Visited a builder of wafer exposure machines. They need a small DC servo actuator with a strain wave gear, size 8 and 100:1, on a flange. It turns an optical element inside a purged chamber from outside the wall. Volume is 1,000 a year. We should aim for a factory cost below 700 euros.

**Duty**
- 2.0 N m at 30 rpm on 24 V, 3.5 N m for a second, and 50 rpm (300 degrees a second) at most. It turns endlessly, both ways.
- The load hangs below the wall: 10 kg (98 N) downward, and up to 196 N sideways at the load's mounting face.
- Output position resolved to 0.002 degrees, with a home position found after each power-up.

**What it fits**
- A level wall 10 mm thick, with a 64 mm H8 bore and four M4 threads a quarter turn apart on a 73 mm circle. The actuator drops in from above, so all that goes below the wall must pass the bore.
- The load has a 50 mm spigot, 3 mm high and hollow inside 30 mm, and four M3 screws on a 42 mm circle.
- Their amplifier is one H-bridge on 36 V, with a current limit that can be set up to 2 A. It reads 5 V open-collector signals A, B and index. Its sockets take two 12-way plugs at 2.54 mm pitch.

**Limits**
- At most 160 mm above the wall, 12 mm into the chamber and 90 mm across the flange. The harness may hang beside the body.
- At most 1.2 kg.
- The chamber holds dry nitrogen at up to 0.1 bar over the room. It must not leak past the actuator, and no paint may face it.
- Wearing parts of the motor must be replaceable without opening the chamber.

The designer's answer:

## What the numbers ask for

The output needs 3.5 N m. At 100:1 the motor turns at 3,000 rpm for 30 rpm, and at 5,000 rpm for 50 rpm.

The side load is harder. It acts at the load's face, 18.5 mm below the flange's seat, while the gearhead's own bearings stand well above the wall. The hanging load presses case, adapter and flange onto the wall, so only the screws on the turning side carry it in tension.

A single H-bridge means a brushed motor. Brushes wear, so they must come out from the side.

## Getting a side load through a sealed wall

| Question | Option | Verdict |
|---|---|---|
| Bearing for 196 N | Two 6800s in the gearhead only, 8 mm between centres | Lower one sees 196 × 64 / 8 = 1.6 kN, against a static rating of about 0.8 kN. Fails |
| | Crossed-roller bearing at the output | Strong enough, but too dear for the cost aim |
| | A third, deep-groove bearing (6805) on the hub near the wall | Chosen |
| Housing through the wall | One piece | The home vane sweeps 23 mm radius and cannot pass the 37 mm bearing seat |
| | Adapter above, stepped ring below | Chosen; they part at the flange |
| Hub on shaft | Set screw on a flat | The flat turns against the edge of an M3 tip, at most 1.2 mm off centre: 3.5 N m puts at least 2.9 kN there, and reversals work it loose |
| | Slit clamp, with the set screw only to clock it | Chosen |

The 6805's centre is 21.5 mm above the load's face, and the lower 6800's is at 56 mm. Moments give 196 × 56 / 34.5 = 318 N on the 6805. If the upper pair holds the shaft rigidly, it is 196 × (1 + 1.5 × 21.5 / 34.5) = 380 N. Its static rating is 2.9 kN. In that stiff case the lower 6800 sees about 450 N. The 6805 floats along the axis, so the hanging load goes to the 6800s.

## Keeping the nitrogen in

An O-ring of 2.5 mm cord lies in a groove with a 60 mm floor. In the 64 mm bore it has 2 mm, a 20% squeeze. A 24 x 35 x 7 lip seal runs on the hub, its shoulder placed so that chamber pressure pushes the seal onto it. Small O-rings close the ways past the four stepped-ring screws and the hub's end screw.

The output ring is 63.5 mm across, which leaves 0.25 mm a side in the bore.

## A gear with 0.1 mm of stroke

The cup has 200 teeth and the fixed ring 202, at module 0.1. The cam therefore moves the rim only 0.1 mm each way, and the teeth engage 0.095 mm deep. A cam fixed to the motor shaft would turn any offset between motor and gear into uneven mesh. An Oldham ring lets it float by 0.1 mm and centre itself.

The torque path at 3.5 N m:

| Place | Working | Result |
|---|---|---|
| Cup floor, 0.15 mm thick, at 6.9 mm radius | 3,500 / (2π × 6.9² × 0.15) | 78 MPa shear |
| Cup wall, 0.2 mm | 3,500 / (2π × 9.75² × 0.2) | 29 MPa shear |
| Two 2 mm pins at 4.5 mm radius, screws ignored | 3,500 / 4.5 / 2 / 3.14 | 124 MPa shear |
| Shaft at its flat, taken as 7.5 mm round | 16 × 3,500 / (π × 7.5³) | 42 MPa shear |
| Hub clamp, M4 at 4.5 kN | 0.15 × 4.5 kN × 8 mm | 5.4 N m |

Still to be worked out: the cup's fatigue, as the wave bends it twice a motor turn, and the torque at which the teeth jump.

## Finding the torque in a 33 mm motor

Nine slots of 104-turn coils give 1,872 conductors. With an estimated 0.145 mWb a pole, 1,872 × 0.145 / 2π gives 0.043 N m per ampere. I assume that 58% of the torque survives gear, seal and bearings:

- 0.8 A × 0.043 × 100 × 0.58 = 2.0 N m
- 1.4 A × 0.043 × 100 × 0.58 = 3.5 N m

At 70 °C the winding has about 12 ohms, and the brushes drop 1 V. At 30 rpm and 2.0 N m that is 13.5 + 9.6 + 1 = 24 V. At 50 rpm it is 33 V, within the 36 V bus. Steady running puts 0.8² × 12 = 7.7 W into the winding; how hot it gets has to be calculated. The bridge is set to 1.4 A for one second.

## Knowing where the output is

A 1,000-line glass disc on the motor gives 4,000 counts a turn, so 400,000 for an output turn, or 0.0009 degrees each. Its index repeats every 3.6 degrees of output. A vane on the hub passes a slot sensor once a turn and picks the right index. It has to repeat within half that step, which is 0.7 mm at the vane.

## Materials and processes at 1,000 a year

| Pieces | Material | Process, and what it asks |
|---|---|---|
| Adapter, gearhead case, motor plate, end bell | aluminium 6061-T6 | turned; related seats cut in one chucking |
| Stepped ring | brass C360 | turned; a clean O-ring groove without a coating |
| Output ring; output hub | stainless 303; 420 | turned; the hub's seal track hardened and ground |
| Output shaft, flexspline, cam | alloy steel 42CrMo4 | turned; the cup is bored thin last |
| Circular spline | ductile iron | turned and broached; the broach must run through |
| Motor barrel | mild steel S235 | turned from tube, broached for the magnets |
| Laminations, 22 each | electrical steel M400-50A | stamped, 22,000 a year |
| Brush housing | PBT-GF30 V0 | moulded, spigots turned |
| Encoder cover, lead cap; brush caps | PC-ABS; TPU | moulded, with draft |
| Lamp holder | PC-ABS | milled |

Bearings, seals, magnets, commutator, brushes, code disc, sensor and plugs are bought.

## Leads that leave a turning motor alone

The motor pair leaves under a side cap. The encoder cable leaves the cover through a grommet. Its cores lie in a loop inside, so the cover lifts off with the board still plugged in. Both cables and the home sensor's are coiled beside the body, tied, and end in the two 12-way plugs.

## Building it, and opening it again

1. Build the motor upward from its plate: armature, barrel, brush gear, end bell, encoder. The wave generator goes on last, from below.
2. Fit the output shaft with its bearings in the case, then cup, circular spline and grease.
3. Lower the motor in while it turns slowly. An even no-load current shows that both sides mesh. Fit four radial screws.
4. Screw on the adapter from inside, then fit the hub. Its set screw and clamp screw are tightened through the adapter's window.
5. Add stepped ring, output ring, sensor and harness.

For service, a brush comes out sideways under its cap and an M4 screw. With the ties cut, the four radial screws free the whole motor. Hub and chamber seals stay in the wall.

## Check against the brief

| Target | Verdict |
|---|---|
| 2.0 N m at 30 rpm on 24 V; 3.5 N m peak | To be tested once rewound: 2.0 N m takes the whole 24 V, with no margin, so the coils need fewer turns of thicker wire; the peak takes 1.4 A of the 2 A that the bridge can give |
| 50 rpm | To be tested: 33 V of 36 V at 2.0 N m; no stop or cable limits the turning |
| 98 N down, 196 N across | Down: met, 98 / 5 = 20 MPa in the M3 screw, under a tenth of mild steel's yield. Across: not shown, as 380 N on the 6805 and 450 N on a 6800 leave out the misalignment below. How far the side load shifts the thin cup is to be tested |
| 0.002 degrees; home | Resolution: met, 0.0009 degrees a count, taken at the motor. The gear's error and windup come on top: ask the buyer what accuracy is needed, and add an output encoder if they pass it. Home: one vane a turn, once the amplifier has an input for its sensor |
| Wall, load and amplifier interfaces | Met: 63.95 mm pilot, holes on 73 mm; 50 mm recess, M3 on 42 mm; two 12-way plugs. To ask the buyer: which input reads the home sensor |
| 160 mm above, 12 mm into the chamber, 90 mm flange | Met: 143, 8.5 and 80 mm |
| 1.2 kg | To be weighed: estimated at 0.9 to 1.0 kg |
| No leak at 0.1 bar | To be tested |
| No paint facing the chamber | Met: bare brass and stainless steel face it |
| Service from outside | Met: brushes and motor come off above the hub seal |
| 700 euros | Not costed, quotes to be summed before release; the deep-groove output bearing and bar-turned pieces serve it |

Weak spots, the first three still open:

- The 58% is an assumption, and the hub seal's drag is part of it. Measure it before rewinding.
- Three bearings on one line depend on the pilots between case, adapter and stepped ring, whose play can put the hub 0.03 mm off line. Find the load that adds, and fit them closer if it's too much.
- Bare copper fills 42% of each slot (208 wires of 0.18 mm in 12.6 mm²), which is tight to wind; a trial armature comes first.
- Brass costs about 0.2 kg over aluminium.

design.py (build123d, millimetres) builds the pieces and their assembly, and ends with product, the parts list, where each made piece names the folder of its shop programs. Its other words: bodies: what moves as one, the first standing still; joins: how the copies of a body hold; joints: a tree, each at 0 in the pose drawn; couples: gears, screws, belts and cables; cables: drawn only; order: each copy with the way it comes from, and how far; show: about six seconds of the product at work; stands: false if it is held, hung or bolted down; mounted: what a wall, door or bench holds; bends: pressed aside as the other moves; part_of: the larger machine; in_place: wound, tied or threaded where it sits; yearly: how many are made in a year; spec: the ratings, loads, sizes and flows of such a product; drives: what moves each axis; tools: tool points with their payload. Part 1 of 2:

FILE: design.py
"""DC servo actuator, size 8, with a 100:1 strain wave gear, on a flanged adapter with a sealed output ring."""
import math

from build123d import *


# ---------------------------------------------------------------- the stack: where each piece's lower face stands
clock = 20  # the hole patterns are turned by this about z
stepped_z, adapter_z, case_z, plate_z, barrel_z, housing_z, bell_z, cover_z, top_z = 9.7, 23, 52.5, 94.5, 98, 115, 126, 135, 161.5
body_d = 33
output_turn = 90  # output and rotor stand with their flats toward the adapter's window
slip, gear_slip = 0.03, 0.015  # play of a pilot, off the shaft; those that centre the gear are H7/h6
lead_in, edge = 0.4, 0.2  # chamfers
pitch = {2: 0.4, 3: 0.5, 4: 0.7, 5: 0.8}  # ISO metric coarse
clear = {2: 2.2, 3: 3.4, 4: 4.5}  # ISO 273 clearance holes
dowel_d, dowel_l, dowel_in, dowel_ridge_d, dowel_slip_d = 2, 6, 3, 2.08, 2.02  # grooved pins


def polar(r, angle):
    return r * math.cos(math.radians(angle)), r * math.sin(math.radians(angle))


def circle_of(pcd, count, first=0):
    return [polar(pcd / 2, first + 360 * k / count) for k in range(count)]


def tap_drill_depth(size, depth):
    return depth + 1.5 * pitch[size] + 0.1


# A turned piece's section lists its corners counter-clockwise as (diameter, z) or (diameter, z, chamfer).

# ---------------------------------------------------------------- output ring, hub and home vane
ring_d, ring_h = 63.5, 6.5  # it passes through the host's bore
ring_recess_d, ring_recess_h, ring_bore = 50, 3.5, 10  # the load's pilot
load_spots = circle_of(42, 4)  # M3 for the load
ring_spots, ring_dowel = circle_of(17, 4, 45), [(8.5, 0)]
ring_section = [(ring_bore, ring_recess_h), (ring_recess_d, ring_recess_h), (ring_recess_d, 0, lead_in), (ring_d, 0, lead_in),
                (ring_d, ring_h, lead_in), (ring_bore, ring_h, lead_in)]

shaft_d, shaft_l, shaft_flat, shaft_flat_l = 8, 20, 3.5, 17  # output shaft end with its flat
pilot_d, pilot_h = 20, 2  # gearhead pilot
shaft_z = case_z - pilot_h - shaft_l
hub_bearing = (25, 37, 7)
hub_seat_d, hub_bearing_d, hub_bearing_w = hub_bearing
hub_d, hub_step, hub_neck_d, hub_h, hub_pilot_h, hub_flange_d, hub_flange_t = 24, 23.5, 21, 39.5, 2.5, 30, 4.5
hub_shoulder, hub_shoulder_d, ground_seat_d = adapter_z + pilot_h - ring_h, 28, hub_seat_d + 0.004  # k5 in the bearing
hub_land_h = hub_shoulder - hub_bearing_w  # the seal's track, hardened and plunge-ground
hub_floor, hub_screw_z, hub_screw_l, hub_thread = shaft_z - ring_h, 26.1, 6, 6.5
# The neck is a slit clamp: its M4 screw pulls 4.5 kN at 3.2 N m, and it holds 6 N m. The set screw only clocks it
slit_w, slit_z, slit_saw_d, slit_saw_at = 0.8, 28.3, 25, (-14, 36)
pinch_y, pinch_z, pinch_seat, pinch_head_d = 6.9, 34.3, 4, 7.4
end_screw_seat, end_screw_way_d, end_thread = hub_floor - 6, 6, 7.5  # an M3 screw into the shaft's end carries the hanging load
screw_ring_d, screw_ring_cord, screw_gland_d, screw_gland_h = 3.5, 1, 5.5, 0.8  # an O-ring shuts each screw's way out of the chamber


def hub_section(stock=0.0):
    """stock: what the seal's track and the bearing's seat have on them before grinding."""
    land, seat, under = hub_d + stock, ground_seat_d + stock, hub_step - hub_flange_t
    return [(end_screw_way_d, -hub_pilot_h), (ring_bore - slip, -hub_pilot_h, lead_in), (ring_bore - slip, 0), (land, 0, 1 + stock / 2), (land, hub_land_h),
            (seat, hub_land_h + 0.8), (seat, hub_shoulder), (hub_shoulder_d, hub_shoulder), (hub_shoulder_d, under), (hub_flange_d, under, edge),
            (hub_flange_d, hub_step, edge), (hub_neck_d, hub_step), (hub_neck_d, hub_h, lead_in), (shaft_d, hub_h, lead_in), (shaft_d, hub_floor),
            (screw_gland_d, hub_floor), (screw_gland_d, hub_floor - screw_gland_h), (clear[3], hub_floor - screw_gland_h), (clear[3], end_screw_seat),
            (end_screw_way_d, end_screw_seat)]


vane_t, vane_w, vane_r, vane_h, vane_bend_r, vane_bore = 0.76, 6, 22.3, 14.5, 1, hub_neck_d + 0.3
vane_spots, vane_thread = circle_of(25.4, 2, 90), 2.9  # blind, above the bearing's shoulder

# ---------------------------------------------------------------- stepped ring and adapter
flange_d, drum_d, host_pcd, host_bore = 80, 62, 73, 64
notch_w, notch_angles = 9, (45, 135, 225, 315)
host_spots = [polar(host_pcd / 2, a) for a in notch_angles]  # M4 clearance, to the host's chamber wall
plain_spots = [polar(host_pcd / 2, a) for a in (30, 150, 210, 330)]
spot_face_d, spot_face_h = 8, 0.5
drum_bore, drum_top_t, mount_recess_d, mount_t = 48, 6, 35, 3  # the recess keeps the mounting screws' heads above the clamp
stepped_h, stepped_flange_t, lip_h = adapter_z - stepped_z, 4.5, 2.2
oring_d, oring_cord, groove_w = 60, 2.5, 3.3  # ISO 3601 piston groove for the host's H8 bore, which squeezes the cord 20%
hub_seal_d, hub_seal_h, seal_stop_d, seal_stop_t = 35, 7, 30, 1  # DIN 3760 seat; the chamber's pressure holds the seal on its shoulder
stepped_spots, stepped_dowel, stepped_thread = circle_of(55, 4, 45), [(27.5, 0)], 8
sunk_head_d = 6.8  # ISO 10642 M3
stepped_section = [(hub_seal_d, 0, lead_in), (host_bore - 0.05, 0, 0.3), (host_bore - 0.05, lip_h), (oring_d, lip_h), (oring_d, lip_h + groove_w),
                   (host_bore - 0.05, lip_h + groove_w), (host_bore - 0.05, stepped_h - stepped_flange_t), (flange_d, stepped_h - stepped_flange_t, edge),
                   (flange_d, stepped_h, edge), (drum_bore - slip, stepped_h), (drum_bore - slip, stepped_h + pilot_h, lead_in),
                   (hub_bearing_d, stepped_h + pilot_h, lead_in), (hub_bearing_d, hub_seal_h + seal_stop_t), (seal_stop_d, hub_seal_h + seal_stop_t),
                   (seal_stop_d, hub_seal_h), (hub_seal_d, hub_seal_h)]

adapter_h, adapter_flange_t = case_z - adapter_z, 3
spare_spots, spare_thread, spare_mouth_d = [(-8.3, -21.5), (8.3, -21.5), (24, -14.5), (24, -5)], 3.8, 3.6  # M3
mount_spots, mount_dowel, mount_thread = circle_of(26, 3, 30), [polar(13, 210)], 7.5  # M3 into the gearhead's face
sensor_r, sensor_w, sensor_t, sensor_above = 23.8, 13, 7, 12.2  # slot sensor of the Omron EE-SX67 kind
sensor_below, sensor_slot = 13.7, (5, 9)  # its beam crosses 3 from the fork's tip, and the vane reaches 5.7 in
sensor_tab_t, sensor_washer_t, sensor_holes = 3, 1, [(7.5, -3.5), (7.5, 3.5)]
sensor_spots, sensor_thread = [(x, sensor_r + y) for x, y in sensor_holes], 7.2
window_w, window_from, window_h, window_corner = 9.6, 16.5, 22.5, 2.5  # for the sensor and the hub's screws
clamp_turn = math.degrees(math.asin(4 * pinch_y / (drum_bore + drum_d)))  # from the flat, so that the clamp screw too points through the window
adapter_section = [(drum_bore, 0, lead_in), (flange_d, 0, edge), (flange_d, adapter_flange_t, edge), (drum_d, adapter_flange_t), (drum_d, adapter_h, 0.3),
                   (pilot_d, adapter_h, lead_in), (pilot_d, adapter_h - mount_t), (mount_recess_d, adapter_h - mount_t),
                   (mount_recess_d, adapter_h - drum_top_t), (drum_bore, adapter_h - drum_top_t)]

# ---------------------------------------------------------------- gearhead
main_bearing = (10, 19, 5)  # 6800 with C3 clearance: bore, outside, width
journal_d, seat_d, main_w = main_bearing
ring_share = 0.32  # of a bearing's section, for each of its rings
ground_end_d, ground_journal_d = shaft_d - 0.01, journal_d + 0.004  # g6 in the hub's clamp, k5 in the bearings
case_h, case_lip, spacer_h, shim_t = plate_z - case_z, 0.8, 3, 0.2
lip_bore, outer_shim_d = 17, seat_d - 0.4  # the shim on the lip is picked so that the outer rings have no end play under their circlip
lower_main_z = case_z + case_lip + shim_t
upper_main_z = lower_main_z + main_w + spacer_h
bore_clip_z, clip_t, clip_groove, clip_w = upper_main_z + main_w, 1, 1.1, 1.8
bore_groove_d, shaft_groove_d = 20, 9.6  # grooves to DIN 472 for 19 and DIN 471 for 10
spline_z, spline_d, spline_h, cup_room_d = 82, 30, 5, 21.5
spline_spots, spline_dowel, spline_thread = circle_of(25.5, 6), [polar(25.5 / 2, 90)], 6
radial_z, radial_head_d, radial_sunk, radial_thread = 91.8, 3.8, 0.1, 4.5  # ISO 7046 M2, in line with the notches
case_groove = bore_clip_z + clip_t - clip_groove - case_z  # its lower flank; the circlip bears on the upper one
case_section = [(lip_bore, -pilot_h), (pilot_d - slip, -pilot_h, lead_in), (pilot_d - slip, 0), (body_d, 0, edge), (body_d, case_h, edge),
                (spline_d, case_h, 0.3), (spline_d, spline_z - case_z), (cup_room_d, spline_z - case_z), (cup_room_d, case_groove + 2.7),
                (seat_d, case_groove + 2.7, lead_in), (seat_d, case_groove + clip_groove), (bore_groove_d, case_groove + clip_groove),
                (bore_groove_d, case_groove), (seat_d, case_groove), (seat_d, case_lip), (lip_bore, case_lip)]
# The press stops on the inner spacer, so its force passes no ball. The outer one is picked by length for a light preload.
spacer_section = [(17, 0), (seat_d - 0.1, 0, edge), (seat_d - 0.1, spacer_h, edge), (17, spacer_h)]
inner_spacer_bore, inner_spacer_d = journal_d + 0.1, 12.2
inner_spacer_section = [(inner_spacer_bore, 0), (inner_spacer_d, 0, edge), (inner_spacer_d, spacer_h, edge), (inner_spacer_bore, spacer_h)]

cup_z, boss_d, boss_h, boss_bore = 71.5, 13, 2, 4
ground_pilot_d = boss_bore - gear_slip  # it centres the cup, and is ground in one holding with the journal
boss_pcd, boss_thread = 9, 3.7
boss_spots = [polar(boss_pcd / 2, middle + a) for middle in (0, 180) for a in (-53, 0, 53)]
boss_dowels = circle_of(boss_pcd, 2, 90)
output_h, output_shoulder = cup_z - shaft_z, bore_clip_z - shaft_z
output_groove = lower_main_z - shim_t - clip_t + clip_groove - shaft_z  # its upper flank; the circlip bears on the lower one


def output_section(stock=0.0):
    """stock: what the three ground diameters have on them before grinding."""
    end, journal, pilot = ground_end_d + stock, ground_journal_d + stock, ground_pilot_d + stock
    return [(0, 0), (end, 0, 0.5 + stock / 2), (end, shaft_l), (journal, shaft_l, lead_in + stock / 2), (journal, output_groove - clip_groove),
            (shaft_groove_d, output_groove - clip_groove), (shaft_groove_d, output_groove), (journal, output_groove), (journal, output_shoulder),
            (boss_d, output_shoulder, 0.3), (boss_d, output_h, edge), (pilot, output_h),
            (pilot, output_h + boss_h, 0.3 + stock / 2), (0, output_h + boss_h)]


# Strain wave gear: the cup falls back two teeth for each turn of the cam.
module, cup_teeth, spline_teeth, face_w, pressure_angle = 0.1, 200, 202, 3, 30
ratio = -cup_teeth / (spline_teeth - cup_teeth)
deflection = module * (spline_teeth - cup_teeth) / 2
# Stub teeth: their tips pass by 0.02 on the way into mesh, and the round cup slides into the circular spline.
cup_tip_d, cup_root_d = module * (cup_teeth + 1), module * (cup_teeth - 1.7)
spline_tip_d, spline_root_d = module * (spline_teeth - 0.9), module * (spline_teeth + 1.8)
tooth_relief = 0.015  # off the cup's teeth; the cup cones, so that its mouth moves an eighth further than the balls and meshes there without backlash
cup_bore, cup_wall, mouth_lead, tooth_lead, tooth_runout = 19.3, 0.2, 0.12, 0.1, 0.15
diaphragm_t, diaphragm_fillet = 0.15, 0.4  # the wave bends it with 130 MPa, half of what the steel bears for good
coning = 0.7  # as fitted, the wall opens evenly from the diaphragm to this share of the rim's deflection
gear_top_z = spline_z + spline_h
cup_h, cup_d = gear_top_z - cup_z, cup_bore + 2 * cup_wall
cup_section = [(boss_bore, 0, 0.3), (boss_d, 0, edge), (boss_d, boss_h - diaphragm_t), (cup_d, boss_h - diaphragm_t), (cup_d, cup_h - face_w - tooth_runout),
               (cup_tip_d, cup_h - face_w), (cup_tip_d, cup_h, tooth_lead), (cup_bore, cup_h, mouth_lead), (cup_bore, boss_h), (boss_bore, boss_h)]
spline_section = [(cup_room_d, 0), (spline_d - gear_slip, 0, lead_in), (spline_d - gear_slip, spline_h, edge), (spline_tip_d, spline_h),
                  (spline_tip_d, spline_h - face_w - 0.3, 0.3), (cup_room_d, spline_h - face_w - 0.3)]
ball_d, ball_count, race_t, race_lip, race_grip, race_lead = 1.6, 17, 0.4, 0.15, 0.004, 0.25  # flexible bearing
tip_d, tip_flat = 3, 1.2  # both ends of the motor shaft
# An Oldham ring between hub and cam lets the cam float by 0.1, so that it centres itself in the mesh.
cam_d, cam_collar_d, cam_h, cam_float = 14.4, 15.2, 5.5, 0.1
oldham_d, oldham_bore, oldham_t, tongue_w, tongue_h, tongue_play = 13, 9, 1, 2.5, 1, 0.03
wave_flange_h, wave_screw_z, sleeve_d, sleeve_top_z = 4, 1.8, 6, 89.5
cam_clip_d, cam_clip_outside, cam_clip_t, cam_clip_groove = 5, 11, 0.7, 0.8  # DIN 6799; the rest of the groove is the cam's end play
rub_washer_d, rub_washer_t = 16, 0.5  # under the clip; it reaches over the inner race, and keeps the flexible bearing on the cam
cam_z, cam_bore, tongue_slot_h, tongue_slot_r = gear_top_z - cam_h, sleeve_d + 2 * cam_float, tongue_h + 0.1, sleeve_d / 2 + 0.1
rotor_z = cam_z - oldham_t - wave_flange_h
sleeve_h, sleeve_groove = sleeve_top_z - rotor_z, gear_top_z + rub_washer_t - rotor_z
cam_section = [(cam_bore, 0, 0.3), (cam_collar_d, 0, edge), (cam_collar_d, cam_h), (cam_bore, cam_h)]
oldham_section = [(oldham_bore, -tongue_h), (oldham_d, -tongue_h), (oldham_d, oldham_t + tongue_h), (oldham_bore, oldham_t + tongue_h)]
wave_hub_section = [(tip_d, 0), (oldham_d, 0, edge), (oldham_d, wave_flange_h), (sleeve_d, wave_flange_h), (sleeve_d, sleeve_groove), (cam_clip_d, sleeve_groove),
                    (cam_clip_d, sleeve_groove + cam_clip_groove), (sleeve_d, sleeve_groove + cam_clip_groove), (sleeve_d, sleeve_h, 0.3), (tip_d, sleeve_h, edge)]
grease_z = cup_z + boss_h  # a store of grease lines the cup from its floor to the balls; teeth, balls and Oldham ring are packed too
grease_size = (17, cup_bore - 2 * deflection, gear_top_z - face_w - grease_z)

# ---------------------------------------------------------------- motor
motor_bearing = (4, 9, 4)  # 684
motor_journal_d, motor_seat_d, motor_w = motor_bearing
lower_motor_z, upper_motor_z = 93, 129
wave_t, wave_gap, wave_free, motor_shim_t = 0.15, 0.25, 0.45, 0.4  # the shim is picked so that the gear's thrust lifts the rotor by 0.1 at most
wave_bore, wave_d = 7.4, motor_seat_d - 0.2
spigot_h, spigot_d, barrel_bore, rib_bore = 1.5, 30.6, 26.8, 26
plate_h, plate_spigot_h, input_seal_d, input_seal_h = barrel_z - plate_z, 5, 8, 2
plate_seat, plate_way_d = lower_motor_z - plate_z, sleeve_d + 0.5
input_seal_z = lower_motor_z - input_seal_h - 0.5
tie_spots, tie_l, tie_thread = circle_of(25, 2), 40, 4.5
plate_section = [(plate_way_d, -plate_spigot_h), (spline_d - gear_slip, -plate_spigot_h, lead_in), (spline_d - gear_slip, 0), (body_d, 0), (body_d, plate_h),
                 (spigot_d - slip, plate_h), (spigot_d - slip, plate_h + spigot_h, 0.3), (21.2, plate_h + spigot_h), (21.2, plate_seat + motor_w),
                 (motor_seat_d, plate_seat + motor_w, 0.3), (motor_seat_d, plate_seat), (input_seal_d, plate_seat),
                 (input_seal_d, input_seal_z - plate_z), (plate_way_d, input_seal_z - plate_z)]
barrel_h, barrel_recess = housing_z - barrel_z, spigot_h + 0.5
barrel_section = [(spigot_d, 0, 0.3), (body_d, 0, edge), (body_d, barrel_h, edge), (spigot_d, barrel_h, 0.3), (spigot_d, barrel_h - barrel_recess),
                  (rib_bore, barrel_h - barrel_recess, 0.3), (rib_bore, barrel_recess, 0.3), (spigot_d, barrel_recess)]
magnet_z, magnet_h, magnet_arc, air_gap, glue_gap = barrel_z + barrel_recess, barrel_h - 2 * barrel_recess, 130, 0.4, 0.05
magnet_seat_arc = magnet_arc + 1

# Teeth and barrel carry the magnets' flux below the iron's knee; with 9 x 104 turns the motor gives 0.043 N m per ampere.
core_z, core_d, core_bore, lamination_t, laminations = 101, 22, 6, 0.5, 22
slots, tooth_w, slot_root_r, slot_top_r, slot_mouth = 9, 2.7, 4.8, 9.9, 1.4
core_h, end_turn_h = laminations * lamination_t, 3.3
commutator_z, commutator_d, commutator_h, commutator_bore, riser_d, slinger_d = 116.5, 8, 9, 5, 11, 8.2
disc_hub_d, disc_hub_z, disc_z, disc_d, disc_t, disc_bore, disc_screw_z = 9, 137.5, 143, 21, 1, 5, 2.5
rotor_h = disc_z + disc_t - rotor_z
rotor_flats = [(0, wave_flange_h), (disc_hub_z + 0.7 - rotor_z, rotor_h)]
# The motor shaft from the gear end upward: diameter, height at which it ends, ground or not.
rotor_steps = [(tip_d - 0.01, sleeve_top_z, True), (motor_journal_d + 0.004, lower_motor_z + motor_w, True), (5.4, core_z - 1.5, False), (7.5, core_z, False),
               (core_bore + 0.05, commutator_z, False), (commutator_bore + 0.02, upper_motor_z, False),
               (motor_journal_d + 0.004, disc_hub_z, True), (tip_d - 0.01, disc_z + disc_t, True)]


def rotor_section(stock=0.0):
    sizes = [0] + [d + stock * ground for d, _, ground in rotor_steps] + [0]
    heights = [0] + [z - rotor_z for _, z, _ in rotor_steps]
    return [(d, z, edge * (d > other)) for below, above, z in zip(sizes, sizes[1:], heights) for d, other in ((below, above), (above, below))]


housing_h, housing_bore, housing_eye_d, pad_y, draft = bell_z - housing_z, 28, 15, 12.8, 0.65
floor_from, floor_to, spigot_stock = 1, 2.5, 0.6
brush_z, brush_angles, brush_w, brush_l, guide_w = 121.2, (90, 270), 2.4, 5, 2.5
holder_d, holder_from, holder_thread, brush_screw_l = 6, 4.6, 5.2, 4
holder_neck_d, holder_neck_h, holder_head_d, holder_head_h = 6.8, 0.5, 7.6, 1.1  # the head is a barb for the cap
holder_l = body_d / 2 - holder_from
holder_flat, holder_flat_l, ledge_w, ledge_from, ledge_l = 2.4, 7, 3.6, 8.3, 2  # the flat slides over a ledge of the housing, which squares the brush
holder_shank_d, holder_groove_d, holder_groove = holder_d - 0.04, 5.4, (0.8, 3.45)  # bonded with epoxy; the groove takes the lead's clip
lead_clip_t, lead_clip_w, lead_clip_grip, lead_clip_mouth, lead_clip_reach = 0.3, 2.5, 0.2, 4.6, 6
holder_section = [(guide_w, 0), (holder_shank_d, 0, lead_in), (holder_shank_d, holder_groove[0]), *[(holder_groove_d, z) for z in holder_groove],
                  (holder_shank_d, holder_groove[1]), (holder_shank_d, holder_l), (holder_neck_d, holder_l), (holder_neck_d, holder_l + holder_neck_h),
                  (holder_head_d, holder_l + holder_neck_h), (holder_head_d, holder_l + holder_head_h, 0.3), (guide_w, holder_l + holder_head_h)]
terminal_d, terminal_l, terminal_bore, terminal_depth, pigtail_d = 3.2, 2.2, 2.4, 1.8, 0.6
terminal_from = body_d / 2 + holder_head_h - tap_drill_depth(4, holder_thread)
terminal_section = [(terminal_bore, 0), (terminal_d, 0), (terminal_d, terminal_l), (pigtail_d, terminal_l), (pigtail_d, terminal_depth), (terminal_bore, terminal_depth)]
spring_from = commutator_d / 2 + brush_l
spring_d, spring_wire, spring_coils, spring_free = 2.2, 0.2, 14, 7.2
spring_l = terminal_from + terminal_depth - spring_from
cap_z, cap_w, cap_h, cap_corner, cap_r = 122.2, 14.2, 13.8, 3, 18.6
cap_step, cap_step_h = 0.35, 1.1  # the face stands inside a rim
lead_angle, lead_cap_w, lead_cap_r, lead_cap_wall = 140, 12, 22, 1.2
lead_d, lead_hole_d, lead_hole_z = 1.5, 4.3, 119.8
peg_d, peg_spots, peg_from = 2, [(-2.1, 2.2), (2.1, 2.2)], 13.8  # across and above the cap's middle
relief_d, relief_l, relief_from = 5, 2, 11.2  # a ring crimped on a cable beforehand, behind the wall that it leaves by

bell_h, cover_wall, cover_gap = cover_z - bell_z, 1.4, 0.2  # the cover bears on its pillars, not on its rim
standoff_angle, standoff_z, standoff_d, standoff_r, standoff_peg_l = 116, 130, 3, 23.8, 3.5  # holds the encoder cable off the caps
deck_z = cover_z + spigot_h  # the end bell's top, on which the encoder stands
bell_seat = upper_motor_z + motor_w + wave_gap + motor_shim_t - bell_z
bell_section = [(motor_seat_d, spigot_h + 0.5, 0.3), (spigot_d, spigot_h + 0.5), (spigot_d, 0, 0.3), (body_d, 0), (body_d, bell_h - cover_gap, edge),
                (body_d - 2 * cover_wall - 0.15, bell_h - cover_gap), (body_d - 2 * cover_wall - 0.15, bell_h + spigot_h, 0.3),
                (5, bell_h + spigot_h), (5, bell_seat), (motor_seat_d, bell_seat)]

# ---------------------------------------------------------------- encoder
cover_h, cover_round = top_z - cover_z, 3
scallop_angles, scallop_r, scallop_floor_d, scallop_top_d, scallop_h = (140, 320), 21, 21.6, 25, 3
pillar_r, pillar_af, pillar_stud, pillar_thread = 13, 3, 4, 5
pillar_spots = [polar(pillar_r, a) for a in scallop_angles]
lower_pillar_h, upper_pillar_h, lock_washer_t = 9, 10, 0.5
board_z, board_d, board_t, board_notch_w = deck_z + lower_pillar_h, 28.6, 1.6, 2.1
disc_pilot_d = disc_bore - 0.02  # the disc is centred by its track, under a microscope, before the glue sets
disc_hub_section = [(tip_d, 0, 0.3), (disc_hub_d, 0, edge), (disc_hub_d, disc_z - disc_hub_z, edge), (disc_pilot_d, disc_z - disc_hub_z),
                    (disc_pilot_d, disc_z + disc_t - disc_hub_z, edge), (tip_d, disc_z + disc_t - disc_hub_z)]
track_r, detector_size = 8.5, (5, 5, 0.9)  # middle of beam and chip; the disc's gap is set by sliding its hub
line_track, index_track, index_mark_w = (9, 1, 1.4), (7.8, 0.6, 0.6), 0.6  # radius, width, and length of the window that reads it
lamp_d, lamp_seat_d, lamp_floor, lamp_way_w, lamp_lead_pitch, lamp_pad_r = 3, 3.1, 2.4, 2, 2.54, 12.4
lamp_base, lamp_tower, lamp_spots = (14.8, 5.5, 2), (7, 5.8), [(-5.5, 0), (5.5, 0)]  # length, width, height; width, height
socket_y, socket_size = -7, (9.5, 4, 4.2)  # JST GH, five ways
grommet_angle, grommet_z, grommet_hole_d, encoder_cable_d, sensor_cable_d = 108, 153.5, 5, 3, 3.8
# The stripped cores lie in a loop of 48 mm, so that the cover lifts 35 mm with the plug in.
core_wire_d, socket_pitch, service_loop = 0.9, 1.25, [(6, 4, 151.6), (9, -0.5, 152.6), (5, -6, 153.8), (-2, -6.5, 154), (-4.5, -1, 154)]

# ---------------------------------------------------------------- harness, in the product's frame
coil = Spline((-35, 10, 88.3), (-50.4, 11.3, 86.9), (-60.4, 18.3, 89.8), (-69.6, 27.5, 96.2), (-73.8, 42.6, 111.3), (-69, 48, 119.9),
              (-60, 50.8, 125.8), (-50.5, 51, 128.1), (-40.5, 48.2, 128), (-31.5, 43.6, 126))
coil_normal, coil_ties, tie_head_angles = Vector(-0.22, -0.69, 0.68), (0.05, 0.39, 0.91), (105, 170, 135)
bundle_d, bundle_twist, twist_pitch = 7.6, 150, 32
clear_tie_z, black_tie_z, tie_w, tie_t, tie_edge, tie_rib_pitch = 106, 74.6, 4.7, 1.2, 0.7, 1.05
plug_size, plug_pitch = (31, 17, 5.4), 2.54
plug_swell, plug_ramp = 0.6, (12.5, 15.5)  # the mating half is thicker on both faces
plug_planes = [Plane((35.3, 2.4, 61.5), (0.853, -0.385, -0.352), (-0.4, -0.917, 0.03)),
               Plane((33, 26.5, 54.5), (0.78, -0.42, -0.45), (-0.42, -0.9, 0.11))]
sensor_plug_size = (10, 13, 3.6)
sensor_plug_plane = Plane((-18.8, 9.2, 87.4), (-0.735, -0.47, -0.49), (0.64, -0.72, -0.27))

LOW = (Align.CENTER, Align.CENTER, Align.MIN)
HIGH = (Align.CENTER, Align.CENTER, Align.MAX)


# ================================================================ features
def corners(section):
    """A section as (radius, z) points, with its chamfers cut."""
    points = [Vector(c[0] / 2, c[1]) for c in section]
    out = []
    for k, corner in enumerate(section):
        size = corner[2] if len(corner) > 2 else 0
        neighbours = (points[k - 1], points[(k + 1) % len(points)])
        out += [points[k] + (p - points[k]).normalized() * size for p in neighbours] if size else [points[k]]
    return [(p.X, p.Y) for p in out]


def half_section(section):
    with BuildSketch(Plane.XZ) as sketch:
        Polygon(*corners(section), align=None)
    return sketch.sketch


def on_top(spots, z):
    return [Location((x, y, z)) for x, y in spots]


def beneath(spots, z):
    return [Location((x, y, z), (180, 0, 0)) for x, y in spots]


def radial(angle, r, z):
    """On the side of a round piece: z points outward, y upward."""
    return Plane((*polar(r, angle), z), (*polar(1, angle + 90), 0), (*polar(1, angle), 0)).location


def holes(places, d, depth):
    with Locations(*places):
        Cylinder(d / 2, depth, align=HIGH, mode=Mode.SUBTRACT)


def tapped(places, size, depth):
    holes(places, size, depth)
    holes(places, size - pitch[size], tap_drill_depth(size, depth))


def tooth_ring(teeth, inner_d, outer_d, first=0, relief=0.0):
    """Corners of a ring of ridges, half a pitch less the relief wide on the pitch circle. At 200 teeth the involute is straight within a micron."""
    pitch_r, slope = module * teeth / 2, math.tan(math.radians(pressure_angle))
    half = lambda r: math.degrees((math.pi * module / 4 - relief / 2 - (r - pitch_r) * slope) / r)
    flanks = [(inner_d / 2, -1), (outer_d / 2, -1), (outer_d / 2, 1), (inner_d / 2, 1)]
    return [polar(r, first + 360 * k / teeth + side * half(r)) for k in range(teeth) for r, side in flanks]


def waved(x, y):
    """Where the cam, its long axis along x, moves a point of the cup's rim, which bends without stretching."""
    r, angle = math.hypot(x, y), math.atan2(y, x)
    return polar(r + deflection * math.cos(2 * angle), math.degrees(angle - deflection / 2 * math.sin(2 * angle) / r))


def oval(d, share=1.0):
    return d / 2 + share * deflection, d / 2 - share * deflection


def oval_lead_in(d, z, size, way):
    """What a chamfer takes off the oval's upper (way 1) or lower (-1) outer edge."""
    with BuildPart() as ring:
        with Locations((0, 0, z)):
            Cylinder(d, 4 * size)
        for height, across in ((z - 2 * way * size, d + 2 * size), (z + 2 * way * size, d - 6 * size)):
            with BuildSketch(Plane.XY.offset(height)):
                Ellipse(*oval(across))
        loft(mode=Mode.SUBTRACT)
    return ring.part


spline_gaps = tooth_ring(spline_teeth, spline_tip_d - 0.01, spline_root_d, output_turn)


def slot_outline(inset=0.0, mouth=True):
    """An armature slot along +x, between teeth of even width."""
    half = math.pi / slots
    side = lambda x: x * math.tan(half) - (tooth_w / 2 + inset) / math.cos(half)
    root, top = slot_root_r + inset, slot_top_r - inset
    lower = [(root, -side(root)), (top, -side(top))] + [(top + 0.4, -slot_mouth / 2), (core_d / 2 + 0.4, -slot_mouth / 2)] * mouth
    return lower + [(x, -y) for x, y in reversed(lower)]


def taper(height, angle=draft):
    """What a diameter loses to draft over this height."""
    return 2 * height * math.tan(math.radians(angle))


# ================================================================ made pieces
def make_output_ring():
    with BuildPart() as part:
        revolve(half_section(ring_section), Axis.Z)
        holes(on_top(ring_spots, ring_h), clear[3], ring_h)
        holes(on_top(load_spots, ring_h), 3, ring_h)
        holes(on_top(ring_dowel, ring_h), dowel_slip_d, ring_h)
    return part.part


def make_output_hub():
    with BuildPart() as part:
        revolve(half_section(hub_section()), Axis.Z)
        tapped(beneath(ring_spots, 0), 3, hub_thread)
        holes(beneath(ring_dowel, 0), dowel_d, dowel_in + 1)
        tapped(on_top(vane_spots, hub_step), 2, vane_thread)
        holes([radial(-clamp_turn, hub_neck_d / 2, hub_screw_z)], 3, hub_neck_d / 2)
        for d, to in ((pinch_head_d, pinch_seat), (clear[4], 0), (4, -hub_neck_d / 2)):
            holes([radial(0, hub_neck_d / 2, pinch_z) * Pos(-pinch_y, 0)], d, hub_neck_d / 2 - to)
        with Locations((-slit_w / 2, 0, slit_z)):
            Box(hub_neck_d, hub_flange_d, slit_w, align=(Align.MIN, Align.CENTER, Align.MIN), mode=Mode.SUBTRACT)  # frees the jaw
        with BuildSketch(Plane.YZ):
            with Locations(slit_saw_at):
                Circle(slit_saw_d / 2)
        extrude(amount=slit_w / 2, both=True, mode=Mode.SUBTRACT)
    return part.part


def make_home_vane():
    with BuildPart() as part:
        with BuildSketch(Plane.XZ) as leg:
            Polygon((-vane_r - vane_t, 0), (0, 0), (0, vane_t), (-vane_r, vane_t), (-vane_r, vane_h), (-vane_r - vane_t, vane_h), align=None)
            fillet(leg.vertices().sort_by_distance((-vane_r, vane_t))[0], vane_bend_r)
            fillet(leg.vertices().sort_by_distance((-vane_r - vane_t, 0))[0], vane_bend_r + vane_t)
        extrude(amount=vane_w / 2, both=True)
        Cylinder(hub_flange_d / 2, vane_t, align=LOW)
        holes(on_top([(0, 0)], vane_t), vane_bore, vane_t)
        holes(on_top(vane_spots, vane_t), clear[2], vane_t)
    return part.part


def make_stepped_ring():
    with BuildPart() as part:
        revolve(half_section(stepped_section), Axis.Z)
        holes(on_top(host_spots + plain_spots, stepped_h), clear[4], stepped_flange_t)
        holes(on_top(host_spots, stepped_h), spot_face_d, spot_face_h)
        holes(on_top(stepped_spots, stepped_h), screw_gland_d, screw_gland_h)
        holes(on_top(stepped_dowel, stepped_h), dowel_d, dowel_in + 1)
        with Locations(*beneath(stepped_spots, 0)):
            CounterSinkHole(clear[3] / 2, sunk_head_d / 2, counter_sink_angle=90)
    return part.part


def make_adapter():
    with BuildPart() as part:
        revolve(half_section(adapter_section), Axis.Z)
        with BuildSketch():
            with PolarLocations(host_pcd / 2 + notch_w / 2, len(notch_angles), notch_angles[0]):
                SlotCenterToCenter(notch_w, notch_w)
        extrude(amount=adapter_flange_t, mode=Mode.SUBTRACT)
        with BuildSketch(Plane.XY.offset(adapter_h)):
            with Locations((0, window_from)):
                RectangleRounded(window_w, drum_d / 2, window_corner, align=(Align.CENTER, Align.MIN))
        extrude(amount=-window_h, mode=Mode.SUBTRACT)
        holes(on_top(plain_spots, adapter_flange_t), clear[4], adapter_flange_t)
        holes(on_top(mount_spots, adapter_h), clear[3], drum_top_t)
        holes(on_top(mount_dowel, adapter_h), dowel_slip_d, drum_top_t)
        tapped(on_top(spare_spots, adapter_h), 3, spare_thread)
        with Locations(*on_top(spare_spots, adapter_h)):
            CounterSinkHole(1.5, spare_mouth_d / 2, spare_thread, 90)
        tapped(on_top(sensor_spots, adapter_h), 3, sensor_thread)
        tapped(beneath(stepped_spots, 0), 3, stepped_thread)
        holes(beneath(stepped_dowel, 0), dowel_slip_d, dowel_in + 1)
    return part.part


def make_gearhead_case():
    with BuildPart() as part:
        revolve(half_section(case_section), Axis.Z)
        tapped(beneath(mount_spots, 0), 3, mount_thread)
        holes(beneath(mount_dowel, 0), dowel_d, dowel_in + 1)
        tapped(on_top(spline_spots, spline_z - case_z), 2, spline_thread)
        holes(on_top(spline_dowel, spline_z - case_z), dowel_d, dowel_in + 1)
        with Locations(*[radial(a, body_d / 2, radial_z - case_z) for a in notch_angles]):
            CounterSinkHole(clear[2] / 2, radial_head_d / 2 + radial_sunk, 3, 90)
    return part.part


def make_bearing_spacer():
    with BuildPart() as part:
        revolve(half_section(spacer_section), Axis.Z)
    return part.part


def make_inner_spacer():
    with BuildPart() as part:
        revolve(half_section(inner_spacer_section), Axis.Z)
    return part.part


def make_output_shaft():
    with BuildPart() as part:
        revolve(half_section(output_section()), Axis.Z)
        with Locations((shaft_flat, 0, 0)):
            Box(shaft_d, shaft_d, shaft_flat_l, align=(Align.MIN, Align.CENTER, Align.MIN), mode=Mode.SUBTRACT)
        tapped(beneath([(0, 0)], 0), 3, end_thread)
        tapped(on_top(boss_spots, output_h), 2, boss_thread)
        holes(on_top(boss_dowels, output_h), dowel_d, dowel_in + 0.5)
    return part.part


def make_flexspline():
    """Made round, and drawn as fitted: the cam springs its rim oval, into mesh at two opposite zones."""
    rim_z = cup_h - face_w
    with BuildPart() as part:
        revolve(half_section(cup_section[:4] + [(cup_d, boss_h), (boss_bore, boss_h)]), Axis.Z)
        fillet(part.edges().filter_by(GeomType.CIRCLE).sort_by_distance((boss_d / 2, 0, boss_h - diaphragm_t))[0], diaphragm_fillet)
        with BuildSketch(Plane.XY.offset(rim_z)):
            Polygon(*[waved(*corner) for corner in tooth_ring(cup_teeth, cup_root_d, cup_tip_d, relief=tooth_relief)], align=None)
            Ellipse(*oval(cup_bore), mode=Mode.SUBTRACT)
        extrude(amount=face_w)
        for d, mode in ((cup_d, Mode.ADD), (cup_bore, Mode.SUBTRACT)):
            with BuildSketch(Plane.XY.offset(boss_h)):
                Circle(d / 2)
            for z, share in ((rim_z - tooth_runout, coning), (rim_z, 1)):
                with BuildSketch(Plane.XY.offset(z)):
                    Ellipse(*oval(d, share))
            loft(ruled=True, mode=mode)
        for z, d in ((cup_h - 2 * mouth_lead, cup_bore - 2 * mouth_lead), (cup_h, cup_bore + 2 * mouth_lead)):
            with BuildSketch(Plane.XY.offset(z)):
                Ellipse(*oval(d))
        loft(mode=Mode.SUBTRACT)
        add(oval_lead_in(cup_tip_d, cup_h, tooth_lead, 1), mode=Mode.SUBTRACT)
        holes(on_top(boss_spots, boss_h), clear[2], boss_h)
        holes(on_top(boss_dowels, boss_h), dowel_slip_d, boss_h)
    return part.part


def make_circular_spline():
    with BuildPart() as part:
        revolve(half_section(spline_section), Axis.Z)
        holes(on_top(spline_spots, spline_h), clear[2], spline_h)
        holes(on_top(spline_dowel, spline_h), dowel_slip_d, spline_h)
        with BuildSketch():
            Polygon(*spline_gaps, align=None)
        extrude(amount=spline_h, mode=Mode.SUBTRACT)
    return part.part


def make_wave_cam():
    with BuildPart() as part:
        revolve(half_section(cam_section), Axis.Z)
        with BuildSketch(Plane.XY.offset(cam_h)):
            Circle(cam_collar_d)
            Ellipse(*oval(cam_d), mode=Mode.SUBTRACT)
        extrude(amount=-face_w, mode=Mode.SUBTRACT)
        chamfer(part.edges().group_by(Axis.Z)[-1].sort_by(SortBy.LENGTH)[-1], 0.3)
        Box(2 * cam_collar_d, tongue_w, tongue_slot_h, align=LOW, mode=Mode.SUBTRACT)
    return part.part


def make_oldham_ring():
    """Its upper tongues slide in the cam along x, the lower ones in the hub along y."""
    with BuildPart() as part:
        Box(2 * oldham_d, 2 * oldham_d, oldham_t, align=LOW)
        Box(2 * oldham_d, tongue_w - tongue_play, oldham_t + tongue_h, align=LOW)
        Box(tongue_w - tongue_play, 2 * oldham_d, tongue_h, align=HIGH)
        revolve(half_section(oldham_section), Axis.Z, mode=Mode.INTERSECT)
    return part.part


def make_wave_hub():
    with BuildPart() as part:
        revolve(half_section(wave_hub_section), Axis.Z)
        with BuildSketch(Plane.XY.offset(wave_flange_h)):
            with PolarLocations(tongue_slot_r + oldham_d / 2, 2, 90):
                SlotOverall(oldham_d, tongue_w)
        extrude(amount=-tongue_slot_h, mode=Mode.SUBTRACT)
        holes([radial(0, oldham_d / 2, wave_screw_z)], 2, oldham_d / 2)
    return part.part


def make_motor_plate():
    with BuildPart() as part:
        revolve(half_section(plate_section), Axis.Z)
        tapped(on_top(tie_spots, plate_h + spigot_h), 2, tie_thread)
        tapped([radial(a, spline_d / 2, radial_z - plate_z) for a in notch_angles], 2, radial_thread)
    return part.part


def make_motor_barrel():
    """Two ribs locate the magnets. The tie screws lie in the ribs' grooves, and so key the field to the brushes within 2 degrees."""
    with BuildPart() as part:
        revolve(half_section(barrel_section), Axis.Z)
        with BuildSketch():
            for a in brush_angles:
                Polygon((0, 0), *[polar(body_d, a + side * magnet_seat_arc / 2) for side in (-1, 0, 1)], align=None)
            Circle(barrel_bore / 2, mode=Mode.INTERSECT)
            Circle(core_d / 2, mode=Mode.SUBTRACT)
        extrude(amount=barrel_h, mode=Mode.SUBTRACT)
        holes(on_top(tie_spots, barrel_h), clear[2], barrel_h)
    return part.part


def make_motor_shaft():
    """The seats of laminations and commutator are knurled."""
    with BuildPart() as part:
        revolve(half_section(rotor_section()), Axis.Z)
        for start, end in rotor_flats:
            with Locations((tip_flat, 0, start)):
                Box(tip_d, tip_d, end - start, align=(Align.MIN, Align.CENTER, Align.MIN), mode=Mode.SUBTRACT)
    return part.part


def make_lamination():
    with BuildPart() as part:
        with BuildSketch():
            Circle(core_d / 2)
            Circle(core_bore / 2, mode=Mode.SUBTRACT)
            with PolarLocations(0, slots):
                Polygon(*slot_outline(), align=None, mode=Mode.SUBTRACT)
        extrude(amount=lamination_t)
    return part.part


def housing_section(stock=0.0):
    """stock: what the two spigots have on them as moulded."""
    top, spigot, lean = housing_h + spigot_h, spigot_d - slip + stock, taper(spigot_h, 2)
    tip = spigot - lean * bool(stock)
    return [(housing_eye_d, floor_from), (housing_bore, floor_from), (housing_bore + lean, -spigot_h), (tip, -spigot_h, 0.3), (spigot, 0), (body_d, 0),
            (body_d - taper(housing_h), housing_h), (spigot, housing_h), (tip, top, 0.3), (housing_eye_d, top)]


def make_brush_housing(machined=True):
    """Its spigots centre the upper bearing, and are turned. The floor keeps brush dust from the air gap, and the tie screws clock it."""
    top = housing_h + spigot_h
    with BuildPart() as part:
        revolve(half_section(housing_section(0 if machined else spigot_stock)), Axis.Z)
        for z, more in ((floor_to, 0), (top, taper(top) / 2)):
            with BuildSketch(Plane.XY.offset(z)):
                Circle(housing_bore / 2 + more)
                Rectangle(body_d, 2 * (pad_y + more), mode=Mode.INTERSECT)
        loft(mode=Mode.SUBTRACT)
        with Locations((0, 0, floor_to)), PolarLocations(ledge_from + ledge_l / 2, 2, brush_angles[0]):
            Box(ledge_l, ledge_w, brush_z - housing_z - holder_flat - glue_gap - floor_to, align=LOW)
        holes(on_top(tie_spots, floor_to), 2.4, floor_to - floor_from)
        if machined:
            holes([radial(a, body_d / 2, brush_z - housing_z) for a in brush_angles], holder_d, 5)
            holes([radial(lead_angle, body_d / 2, lead_hole_z - housing_z)], lead_hole_d, 4)
            holes([radial(lead_angle, body_d / 2, cap_z - housing_z) * Pos(spot) for spot in peg_spots], peg_d, 4)
    return part.part


def make_brush_holder():
    with BuildPart() as part:
        revolve(half_section(holder_section), Axis.Z)
        tapped(on_top([(0, 0)], holder_l + holder_head_h), 4, holder_thread)
        Box(guide_w + 0.01, guide_w + 0.01, holder_l, align=LOW, mode=Mode.SUBTRACT)
        with Locations((0, -holder_flat)):
            Box(holder_d, holder_d, holder_flat_l, align=(Align.CENTER, Align.MAX, Align.MIN), mode=Mode.SUBTRACT)
    return part.part


def make_brush_terminal():
    """Seats the spring. The brush's pigtail is soldered in its hole, and the screw clamps it on the holder's shoulder."""
    with BuildPart() as part:
        revolve(half_section(terminal_section), Axis.Z)
    return part.part


def cap_block(width, height, corner, face_r, rounding):
    """A drafted pad along z, from inside the body out to face_r. The motor's axis is the y axis."""
    with BuildPart() as part:
        for z, more in ((face_r, 0), (face_r - 9, taper(9, 1.5))):
            with BuildSketch(Plane.XY.offset(z)):
                RectangleRounded(width + more, height + more, corner + more / 2)
        loft()
        fillet(part.edges().group_by(Axis.Z)[-1], rounding)
    return part.part


def make_brush_cap():
    with BuildPart() as part:
        add(cap_block(cap_w, cap_h, cap_corner, cap_r - cap_step_h, 0.15))
        add(cap_block(cap_w - 2 * cap_step, cap_h - 2 * cap_step, cap_corner - cap_step, cap_r, 0.5))
        Cylinder(body_d / 2, 2 * cap_h, rotation=(90, 0, 0), mode=Mode.SUBTRACT)
        with Locations((0, brush_z - cap_z)):
            Cylinder(holder_neck_d / 2, body_d / 2 + holder_head_h, align=LOW, mode=Mode.SUBTRACT)
        holes(on_top([(0, brush_z - cap_z)], body_d / 2 + holder_head_h), holder_head_d, holder_head_h - holder_neck_h)  # snaps over the holder's head
    return part.part


def lead_cap_room():
    inside_r = lead_cap_r - lead_cap_wall
    with BuildPart() as room:
        add(cap_block(lead_cap_w - 2 * lead_cap_wall, cap_h - 2 * lead_cap_wall, 1, inside_r, 0.4))
        with BuildSketch(Plane.XZ):
            Polygon((-2.4, 13), (2.4, 13), (2, inside_r - 0.5), (-2, inside_r - 0.5), align=None)  # the leads' way out, downward
        extrude(amount=cap_h / 2 + 0.5)
    return room.part


def make_lead_cap():
    with BuildPart() as part:
        add(cap_block(lead_cap_w, cap_h, 2.2, lead_cap_r, 1.6))
        Cylinder(body_d / 2, 2 * cap_h, rotation=(90, 0, 0), mode=Mode.SUBTRACT)
        add(lead_cap_room(), mode=Mode.SUBTRACT)
        with Locations(*on_top(peg_spots, peg_from)):
            Cone(peg_d / 2 - 0.07, peg_d / 2 + 0.05, lead_cap_r - 0.8 - peg_from, align=LOW)  # drafted pegs, bonded in the housing
    return part.part


def make_end_bell():
    with BuildPart() as part:
        revolve(half_section(bell_section), Axis.Z)
        holes(on_top(tie_spots, bell_h + spigot_h), clear[2], bell_h)
        tapped(on_top(pillar_spots + [(x, y - track_r) for x, y in lamp_spots], bell_h + spigot_h), 2, pillar_thread)
        holes([radial(standoff_angle, body_d / 2, standoff_z - bell_z)], peg_d, standoff_peg_l + 0.5)
    return part.part

def make_disc_hub():
    with BuildPart() as part:
        revolve(half_section(disc_hub_section), Axis.Z)
        holes([radial(0, disc_hub_d / 2, disc_screw_z)], 2, disc_hub_d / 2)
    return part.part


def make_lamp_holder():
    with BuildPart() as part:
        Box(*lamp_base, align=LOW)
        Box(lamp_tower[0], lamp_base[1], lamp_tower[1], align=LOW)
        holes(on_top([(0, 0)], lamp_tower[1]), lamp_seat_d, lamp_tower[1] - lamp_floor)
        Box(lamp_way_w, lamp_base[1], lamp_floor + 0.2, align=LOW, mode=Mode.SUBTRACT)
        holes(on_top(lamp_spots, lamp_base[2]), clear[2], lamp_base[2])
    return part.part


def make_encoder_board():
    with BuildPart() as part:
        with BuildSketch():
            Circle(board_d / 2)
            for spot, angle in zip(pillar_spots, scallop_angles):
                with Locations(Pos(spot) * Rot(Z=angle) * Pos(2, 0)):
                    SlotCenterToCenter(4, board_notch_w, mode=Mode.SUBTRACT)
        extrude(amount=board_t)
    return part.part


def cover_body(wall):
    """The cover's outside, or with a wall the room inside it."""
    height = cover_h - wall
    with BuildPart() as part:
        Cone(body_d / 2 - wall, (body_d - taper(height)) / 2 - wall, height, align=LOW)
        fillet(part.edges().group_by(Axis.Z)[-1], cover_round - wall)
        with Locations(*[Pos(*polar(scallop_r, a), height - scallop_h) * Rot(Z=a) for a in scallop_angles]):
            Cone(scallop_floor_d / 2 + 0.6 * wall, scallop_top_d / 2 + 0.6 * wall, scallop_h + 0.2, align=LOW, mode=Mode.SUBTRACT)
        if not wall:
            fillet(part.edges(Select.NEW), 0.7)
    return part.part


def make_encoder_cover(drilled=True):
    with BuildPart() as part:
        add(cover_body(0))
        add(cover_body(cover_wall), mode=Mode.SUBTRACT)
        holes(on_top(pillar_spots, cover_h - scallop_h), 2.3, cover_wall)
        if drilled:
            holes([radial(grommet_angle, body_d / 2, grommet_z - cover_z)], grommet_hole_d, 3)
    return part.part


def make_brush_spring():
    return make_washer(spring_d - 2 * spring_wire, spring_d, spring_l)


# ================================================================ bought pieces
def make_washer(bore, outside, height):
    with BuildPart() as part:
        Cylinder(outside / 2, height, align=LOW)
        Hole(bore / 2)
    return part.part


def hex_socket(z, across_flats, depth):
    with BuildSketch(Plane.XY.offset(z)) as sketch:
        RegularPolygon(across_flats / 2, 6, major_radius=False)
    extrude(sketch.sketch, -depth, mode=Mode.SUBTRACT)


def cross_recess(z, span):
    for plane in (Plane.XZ, Plane.YZ):
        with BuildSketch(plane) as sketch:
            Polygon((-span / 6, z - span / 2), (span / 6, z - span / 2), (span / 2, z), (-span / 2, z), align=None)
        extrude(sketch.sketch, span / 8, both=True, mode=Mode.SUBTRACT)


def shank(size, length):
    return [(0, -length), (size, -length, 0.6 * pitch[size])]


def make_cap_screw(size, length):
    head, key = {2: (3.8, 1.5), 3: (5.5, 2.5), 4: (7, 3)}[size]
    with BuildPart() as part:
        revolve(half_section(shank(size, length) + [(size, 0), (head, 0), (head, size, size / 10), (0, size)]), Axis.Z)
        hex_socket(size, key, 0.55 * size)
    return part.part


def make_pan_screw(size, length):
    head, height = {2: (4, 1.6), 3: (5.6, 2.4)}[size]
    with BuildPart() as part:
        revolve(half_section(shank(size, length) + [(size, 0), (head, 0), (head, height), (0, height)]), Axis.Z)
        fillet(part.edges().filter_by(GeomType.CIRCLE).group_by(Axis.Z)[-1], height / 2)
        cross_recess(height, size)
    return part.part


def make_sunk_screw(size, length, head, key=0):
    with BuildPart() as part:
        revolve(half_section(shank(size, length) + [(size, (size - head) / 2), (head, 0), (0, 0)]), Axis.Z)
        hex_socket(0, key, 1.3) if key else cross_recess(0, 1.1 * size)
    return part.part


def make_set_screw(size, length):
    with BuildPart() as part:
        revolve(half_section(shank(size, length) + [(size, 0), (0, 0)]), Axis.Z)
        hex_socket(0, {2: 0.9, 3: 1.5, 4: 2}[size], 0.39 * length)
    return part.part


def make_dowel(length):
    """Three ridges on its lower half bite into the hole; the plain half locates."""
    with BuildPart() as part:
        revolve(half_section([(0, 0), (dowel_d, 0, edge), (dowel_d, length, edge), (0, length)]), Axis.Z)
        for angle in (30, 150, 270):
            with BuildSketch(Plane.XZ.rotated((0, 0, angle))):
                Polygon((dowel_d / 4, edge), (dowel_d / 2 - 0.05, edge), (dowel_ridge_d / 2, dowel_in - edge), (dowel_d / 4, dowel_in - edge), align=None)
            extrude(amount=0.1, both=True)
    return part.part


def make_inner_ring(bore, outside, width):
    return make_washer(bore, bore + ring_share * (outside - bore), width)


def make_outer_ring(bore, outside, width):
    """With the balls and the seals, which stand back from the faces."""
    gap, land = bore + ring_share * (outside - bore) + 0.1, outside - ring_share * (outside - bore)
    with BuildPart() as part:
        revolve(half_section([(gap, 0.3), (land, 0.3), (land, 0), (outside, 0), (outside, width), (land, width), (land, width - 0.3), (gap, width - 0.3)]), Axis.Z)
    return part.part


def make_wave_washer():
    """At its free height, 0.2 more than its room."""
    with BuildPart() as part:
        with BuildSketch(Plane.XZ):
            with BuildLine():
                under, over = (Spline(*[(2.75 * k, lift + (wave_free - wave_t) * (k % 2 == 0)) for k in range(-2, 3)], tangents=[(1, 0)] * 5) for lift in (0, wave_t))
                Line(under @ 0, over @ 0)
                Line(under @ 1, over @ 1)
            make_face()
        extrude(amount=motor_seat_d, both=True)
        add(Pos(Z=-1) * make_washer(wave_bore, wave_d, 3), mode=Mode.INTERSECT)
    return part.part


def make_wave_bearing_inner():
    """The inner race as the cam shapes it, with the balls and their cage."""
    ball_circle = cam_d + 2 * race_t + ball_d
    major, minor = oval(ball_circle)
    with BuildPart() as part:
        with BuildSketch():
            Ellipse(*oval(cam_d + 2 * (race_t + race_lip)))
            Ellipse(*oval(cam_d - race_grip), mode=Mode.SUBTRACT)
        extrude(amount=face_w)
        with BuildSketch(Plane.XY.offset(0.4)):
            Circle(ball_circle / 2 + 0.3)
            Circle(ball_circle / 2 - 0.3, mode=Mode.SUBTRACT)
        extrude(amount=0.7)
        with Locations(*[(major * x, minor * y, face_w / 2) for x, y in circle_of(2, ball_count, 10)]):
            Sphere(ball_d / 2)
    return part.part


def make_wave_bearing_outer():
    track_d = cam_d + 2 * (race_t + ball_d)
    with BuildPart() as part:
        with BuildSketch():
            Ellipse(*oval(cup_bore + race_grip))
            Ellipse(*oval(track_d - 2 * race_lip), mode=Mode.SUBTRACT)
        extrude(amount=face_w)
        with BuildSketch(Plane.XY.offset(face_w / 2)):
            Ellipse(*oval(track_d))
        extrude(amount=0.5, both=True, mode=Mode.SUBTRACT)
        add(oval_lead_in(cup_bore + race_grip, 0, race_lead, -1), mode=Mode.SUBTRACT)
    return part.part


def make_lip_seal(bore, outside, width):
    """A steel-backed rubber ring, at its free sizes: the seat squeezes its rim, and the shaft stretches its lip."""
    rim, free_d, lip = outside - (outside - bore) / 3, outside + 0.15, bore - width / 8
    with BuildPart() as part:
        revolve(half_section([(bore + 0.6, 0), (free_d, 0, edge), (free_d, width), (rim, width), (rim, 0.3 * width), (bore + 1.6, 0.3 * width),
                              (bore + 1, 0.85 * width), (lip, 0.85 * width), (lip, 0.7 * width)]), Axis.Z)
    return part.part


def make_hub_seal():
    """At its free sizes. The sealing lip with its garter spring faces down, to the chamber; grease lies between it and the dust lip."""
    free_d, rim, lip = hub_seal_d + 0.15, hub_seal_d - 2.5, hub_d - 0.5
    with BuildPart() as part:
        revolve(half_section([(rim, 0), (free_d, 0), (free_d, hub_seal_h, lead_in), (hub_d - 0.2, hub_seal_h), (hub_d - 0.2, hub_seal_h - 0.4),
                              (hub_d + 2, hub_seal_h - 1.6), (hub_d + 1.4, 3.6), (lip, 2), (lip, 1.7), (hub_d + 1, 0.8), (hub_d + 3, 0.8),
                              (hub_d + 4, hub_seal_h - 2), (rim, hub_seal_h - 2)]), Axis.Z)
        with Locations((0, 0, 2.1)):
            Torus(hub_d / 2 + 2, 0.7)
    return part.part


def make_o_ring(bore, cord):
    with BuildPart() as part:
        Torus((bore + cord) / 2, cord / 2)
    return part.part


def make_shaft_circlip():
    with BuildPart() as part:
        with BuildSketch():
            Circle(shaft_groove_d / 2 + clip_w)
            Circle(shaft_groove_d / 2, mode=Mode.SUBTRACT)
            with Locations((6.4, -2), (6.4, 2)):
                Circle(1.4)
                Circle(0.75, mode=Mode.SUBTRACT)
            Rectangle(shaft_groove_d, 1.8, align=(Align.MIN, Align.CENTER), mode=Mode.SUBTRACT)
        extrude(amount=clip_t)
    return part.part


def make_bore_circlip():
    """Lugs would rub on the shaft's head, so pliers take it by two notches."""
    with BuildPart() as part:
        with BuildSketch():
            Circle(bore_groove_d / 2)
            Circle(bore_groove_d / 2 - clip_w, mode=Mode.SUBTRACT)
            Rectangle(bore_groove_d, 4, align=(Align.MIN, Align.CENTER), mode=Mode.SUBTRACT)
            with Locations(*[polar(bore_groove_d / 2 - clip_w, a) for a in (-25, 25)]):
                Circle(0.7, mode=Mode.SUBTRACT)
        extrude(amount=clip_t)
    return part.part


def make_cam_clip():
    with BuildPart() as part:
        with BuildSketch():
            Circle(cam_clip_outside / 2)
            Circle(cam_clip_d / 2, mode=Mode.SUBTRACT)
            Rectangle(2 * cam_clip_d, 4.1, align=(Align.MIN, Align.CENTER), mode=Mode.SUBTRACT)
        extrude(amount=cam_clip_t)
    return part.part


def make_magnet():
    with BuildPart() as part:
        inside, outside = core_d + 2 * air_gap, barrel_bore - 2 * glue_gap
        revolve(half_section([(inside, 0, 0.3), (outside, 0, 0.3), (outside, magnet_h, 0.3), (inside, magnet_h, 0.3)]), Axis.Z, magnet_arc)
    return part.part


def make_winding():
    """Coil sides in the slots, end turns at both faces, and a tail up to each commutator bar."""
    with BuildPart() as part:
        with BuildSketch(Plane.XY.offset(-1)):
            with PolarLocations(0, slots):
                Polygon(*slot_outline(0.03, mouth=False), align=None)
        extrude(amount=core_h + 2)
        with BuildSketch(Plane.XZ):
            with Locations((7, -end_turn_h / 2), (7, core_h + end_turn_h / 2)):
                RectangleRounded(6.2, end_turn_h, 0.9)
        revolve(axis=Axis.Z)
        with Locations(*on_top(circle_of(riser_d - 1, slots), core_h + 1)):
            Cylinder(0.3, commutator_z - core_z - core_h - 1, align=LOW)
    return part.part


def make_commutator():
    """Its moulded hub ends in a slinger, which keeps brush dust from the bearing."""
    top = upper_motor_z - 0.4 - commutator_z
    with BuildPart() as part:
        revolve(half_section([(commutator_bore, 0, 0.3), (riser_d, 0), (riser_d, 1), (commutator_d, 1), (commutator_d, commutator_h, 0.3),
                              (6.5, commutator_h), (6.5, top - 0.8), (slinger_d, top - 0.8), (slinger_d, top), (commutator_bore, top)]), Axis.Z)
        with PolarLocations(commutator_d / 2 - 0.5, slots, 180 / slots):
            Box(3, 0.3, commutator_h, align=(Align.MIN, Align.CENTER, Align.MIN), mode=Mode.SUBTRACT)
    return part.part


def make_brush():
    with BuildPart() as part:
        Box(brush_w, brush_w, spring_from, align=LOW)
        Cylinder(commutator_d / 2, brush_w, rotation=(90, 0, 0), mode=Mode.SUBTRACT)
    return part.part


def make_lead_clip():
    """At its free size. It is crimped on a motor lead, and snaps into the holder's groove from above."""
    inside_r = (holder_groove_d - lead_clip_grip) / 2
    with BuildPart() as part:
        Cylinder(inside_r + lead_clip_t, lead_clip_w)
        with BuildSketch(Plane.YZ):
            Circle(lead_d / 2 + lead_clip_t)
        extrude(amount=lead_clip_reach)
        holes([Plane.YZ.offset(lead_clip_reach).location], lead_d, 2.5)
        Cylinder(inside_r, lead_clip_w, mode=Mode.SUBTRACT)
        Box(lead_clip_mouth, holder_d, lead_clip_w, align=(Align.CENTER, Align.MAX, Align.CENTER), mode=Mode.SUBTRACT)
    return part.part


def make_cable_standoff():
    reach = standoff_r - body_d / 2
    with BuildPart() as part:
        revolve(half_section([(0, -standoff_peg_l), (peg_d + 0.08, -standoff_peg_l, 0.3), (peg_d + 0.08, 0), (standoff_d + 0.3, 0), (standoff_d + 0.3, 1),
                              (standoff_d, 1), (standoff_d, reach), (0, reach)]), Axis.Z)
        with Locations((0, 0, reach)):
            Cylinder(encoder_cable_d / 2 + 0.5, standoff_d + 0.2, rotation=(90, 0, 0))
            Cylinder(encoder_cable_d / 2, 2 * standoff_d, rotation=(90, 0, 0), mode=Mode.SUBTRACT)
            Box(0.8 * encoder_cable_d, 2 * standoff_d, encoder_cable_d, align=LOW, mode=Mode.SUBTRACT)
    return part.part


def make_code_disc():
    """The 1000 chrome lines are drawn as one band, and the index's pattern as one mark"""
    (line_r, line_w, _), (index_r, index_w, _) = line_track, index_track
    with BuildPart() as part:
        add(make_washer(disc_bore, disc_d, disc_t))
        with BuildSketch(Plane.XY.offset(disc_t)):
            Circle(line_r + line_w / 2)
            Circle(line_r - line_w / 2, mode=Mode.SUBTRACT)
            with Locations((0, -index_r)):
                Rectangle(index_mark_w, index_w)
        extrude(amount=-0.05, mode=Mode.SUBTRACT)
    return part.part


def make_pillar(height):
    with BuildPart() as part:
        with BuildSketch():
            RegularPolygon(pillar_af / 2, 6, major_radius=False, rotation=scallop_angles[0] - 90)
        extrude(amount=height)
        revolve(half_section(shank(2, pillar_stud) + [(2, 0), (0, 0)]), Axis.Z)
        holes(on_top([(0, 0)], height), 2, pillar_thread)
    return part.part
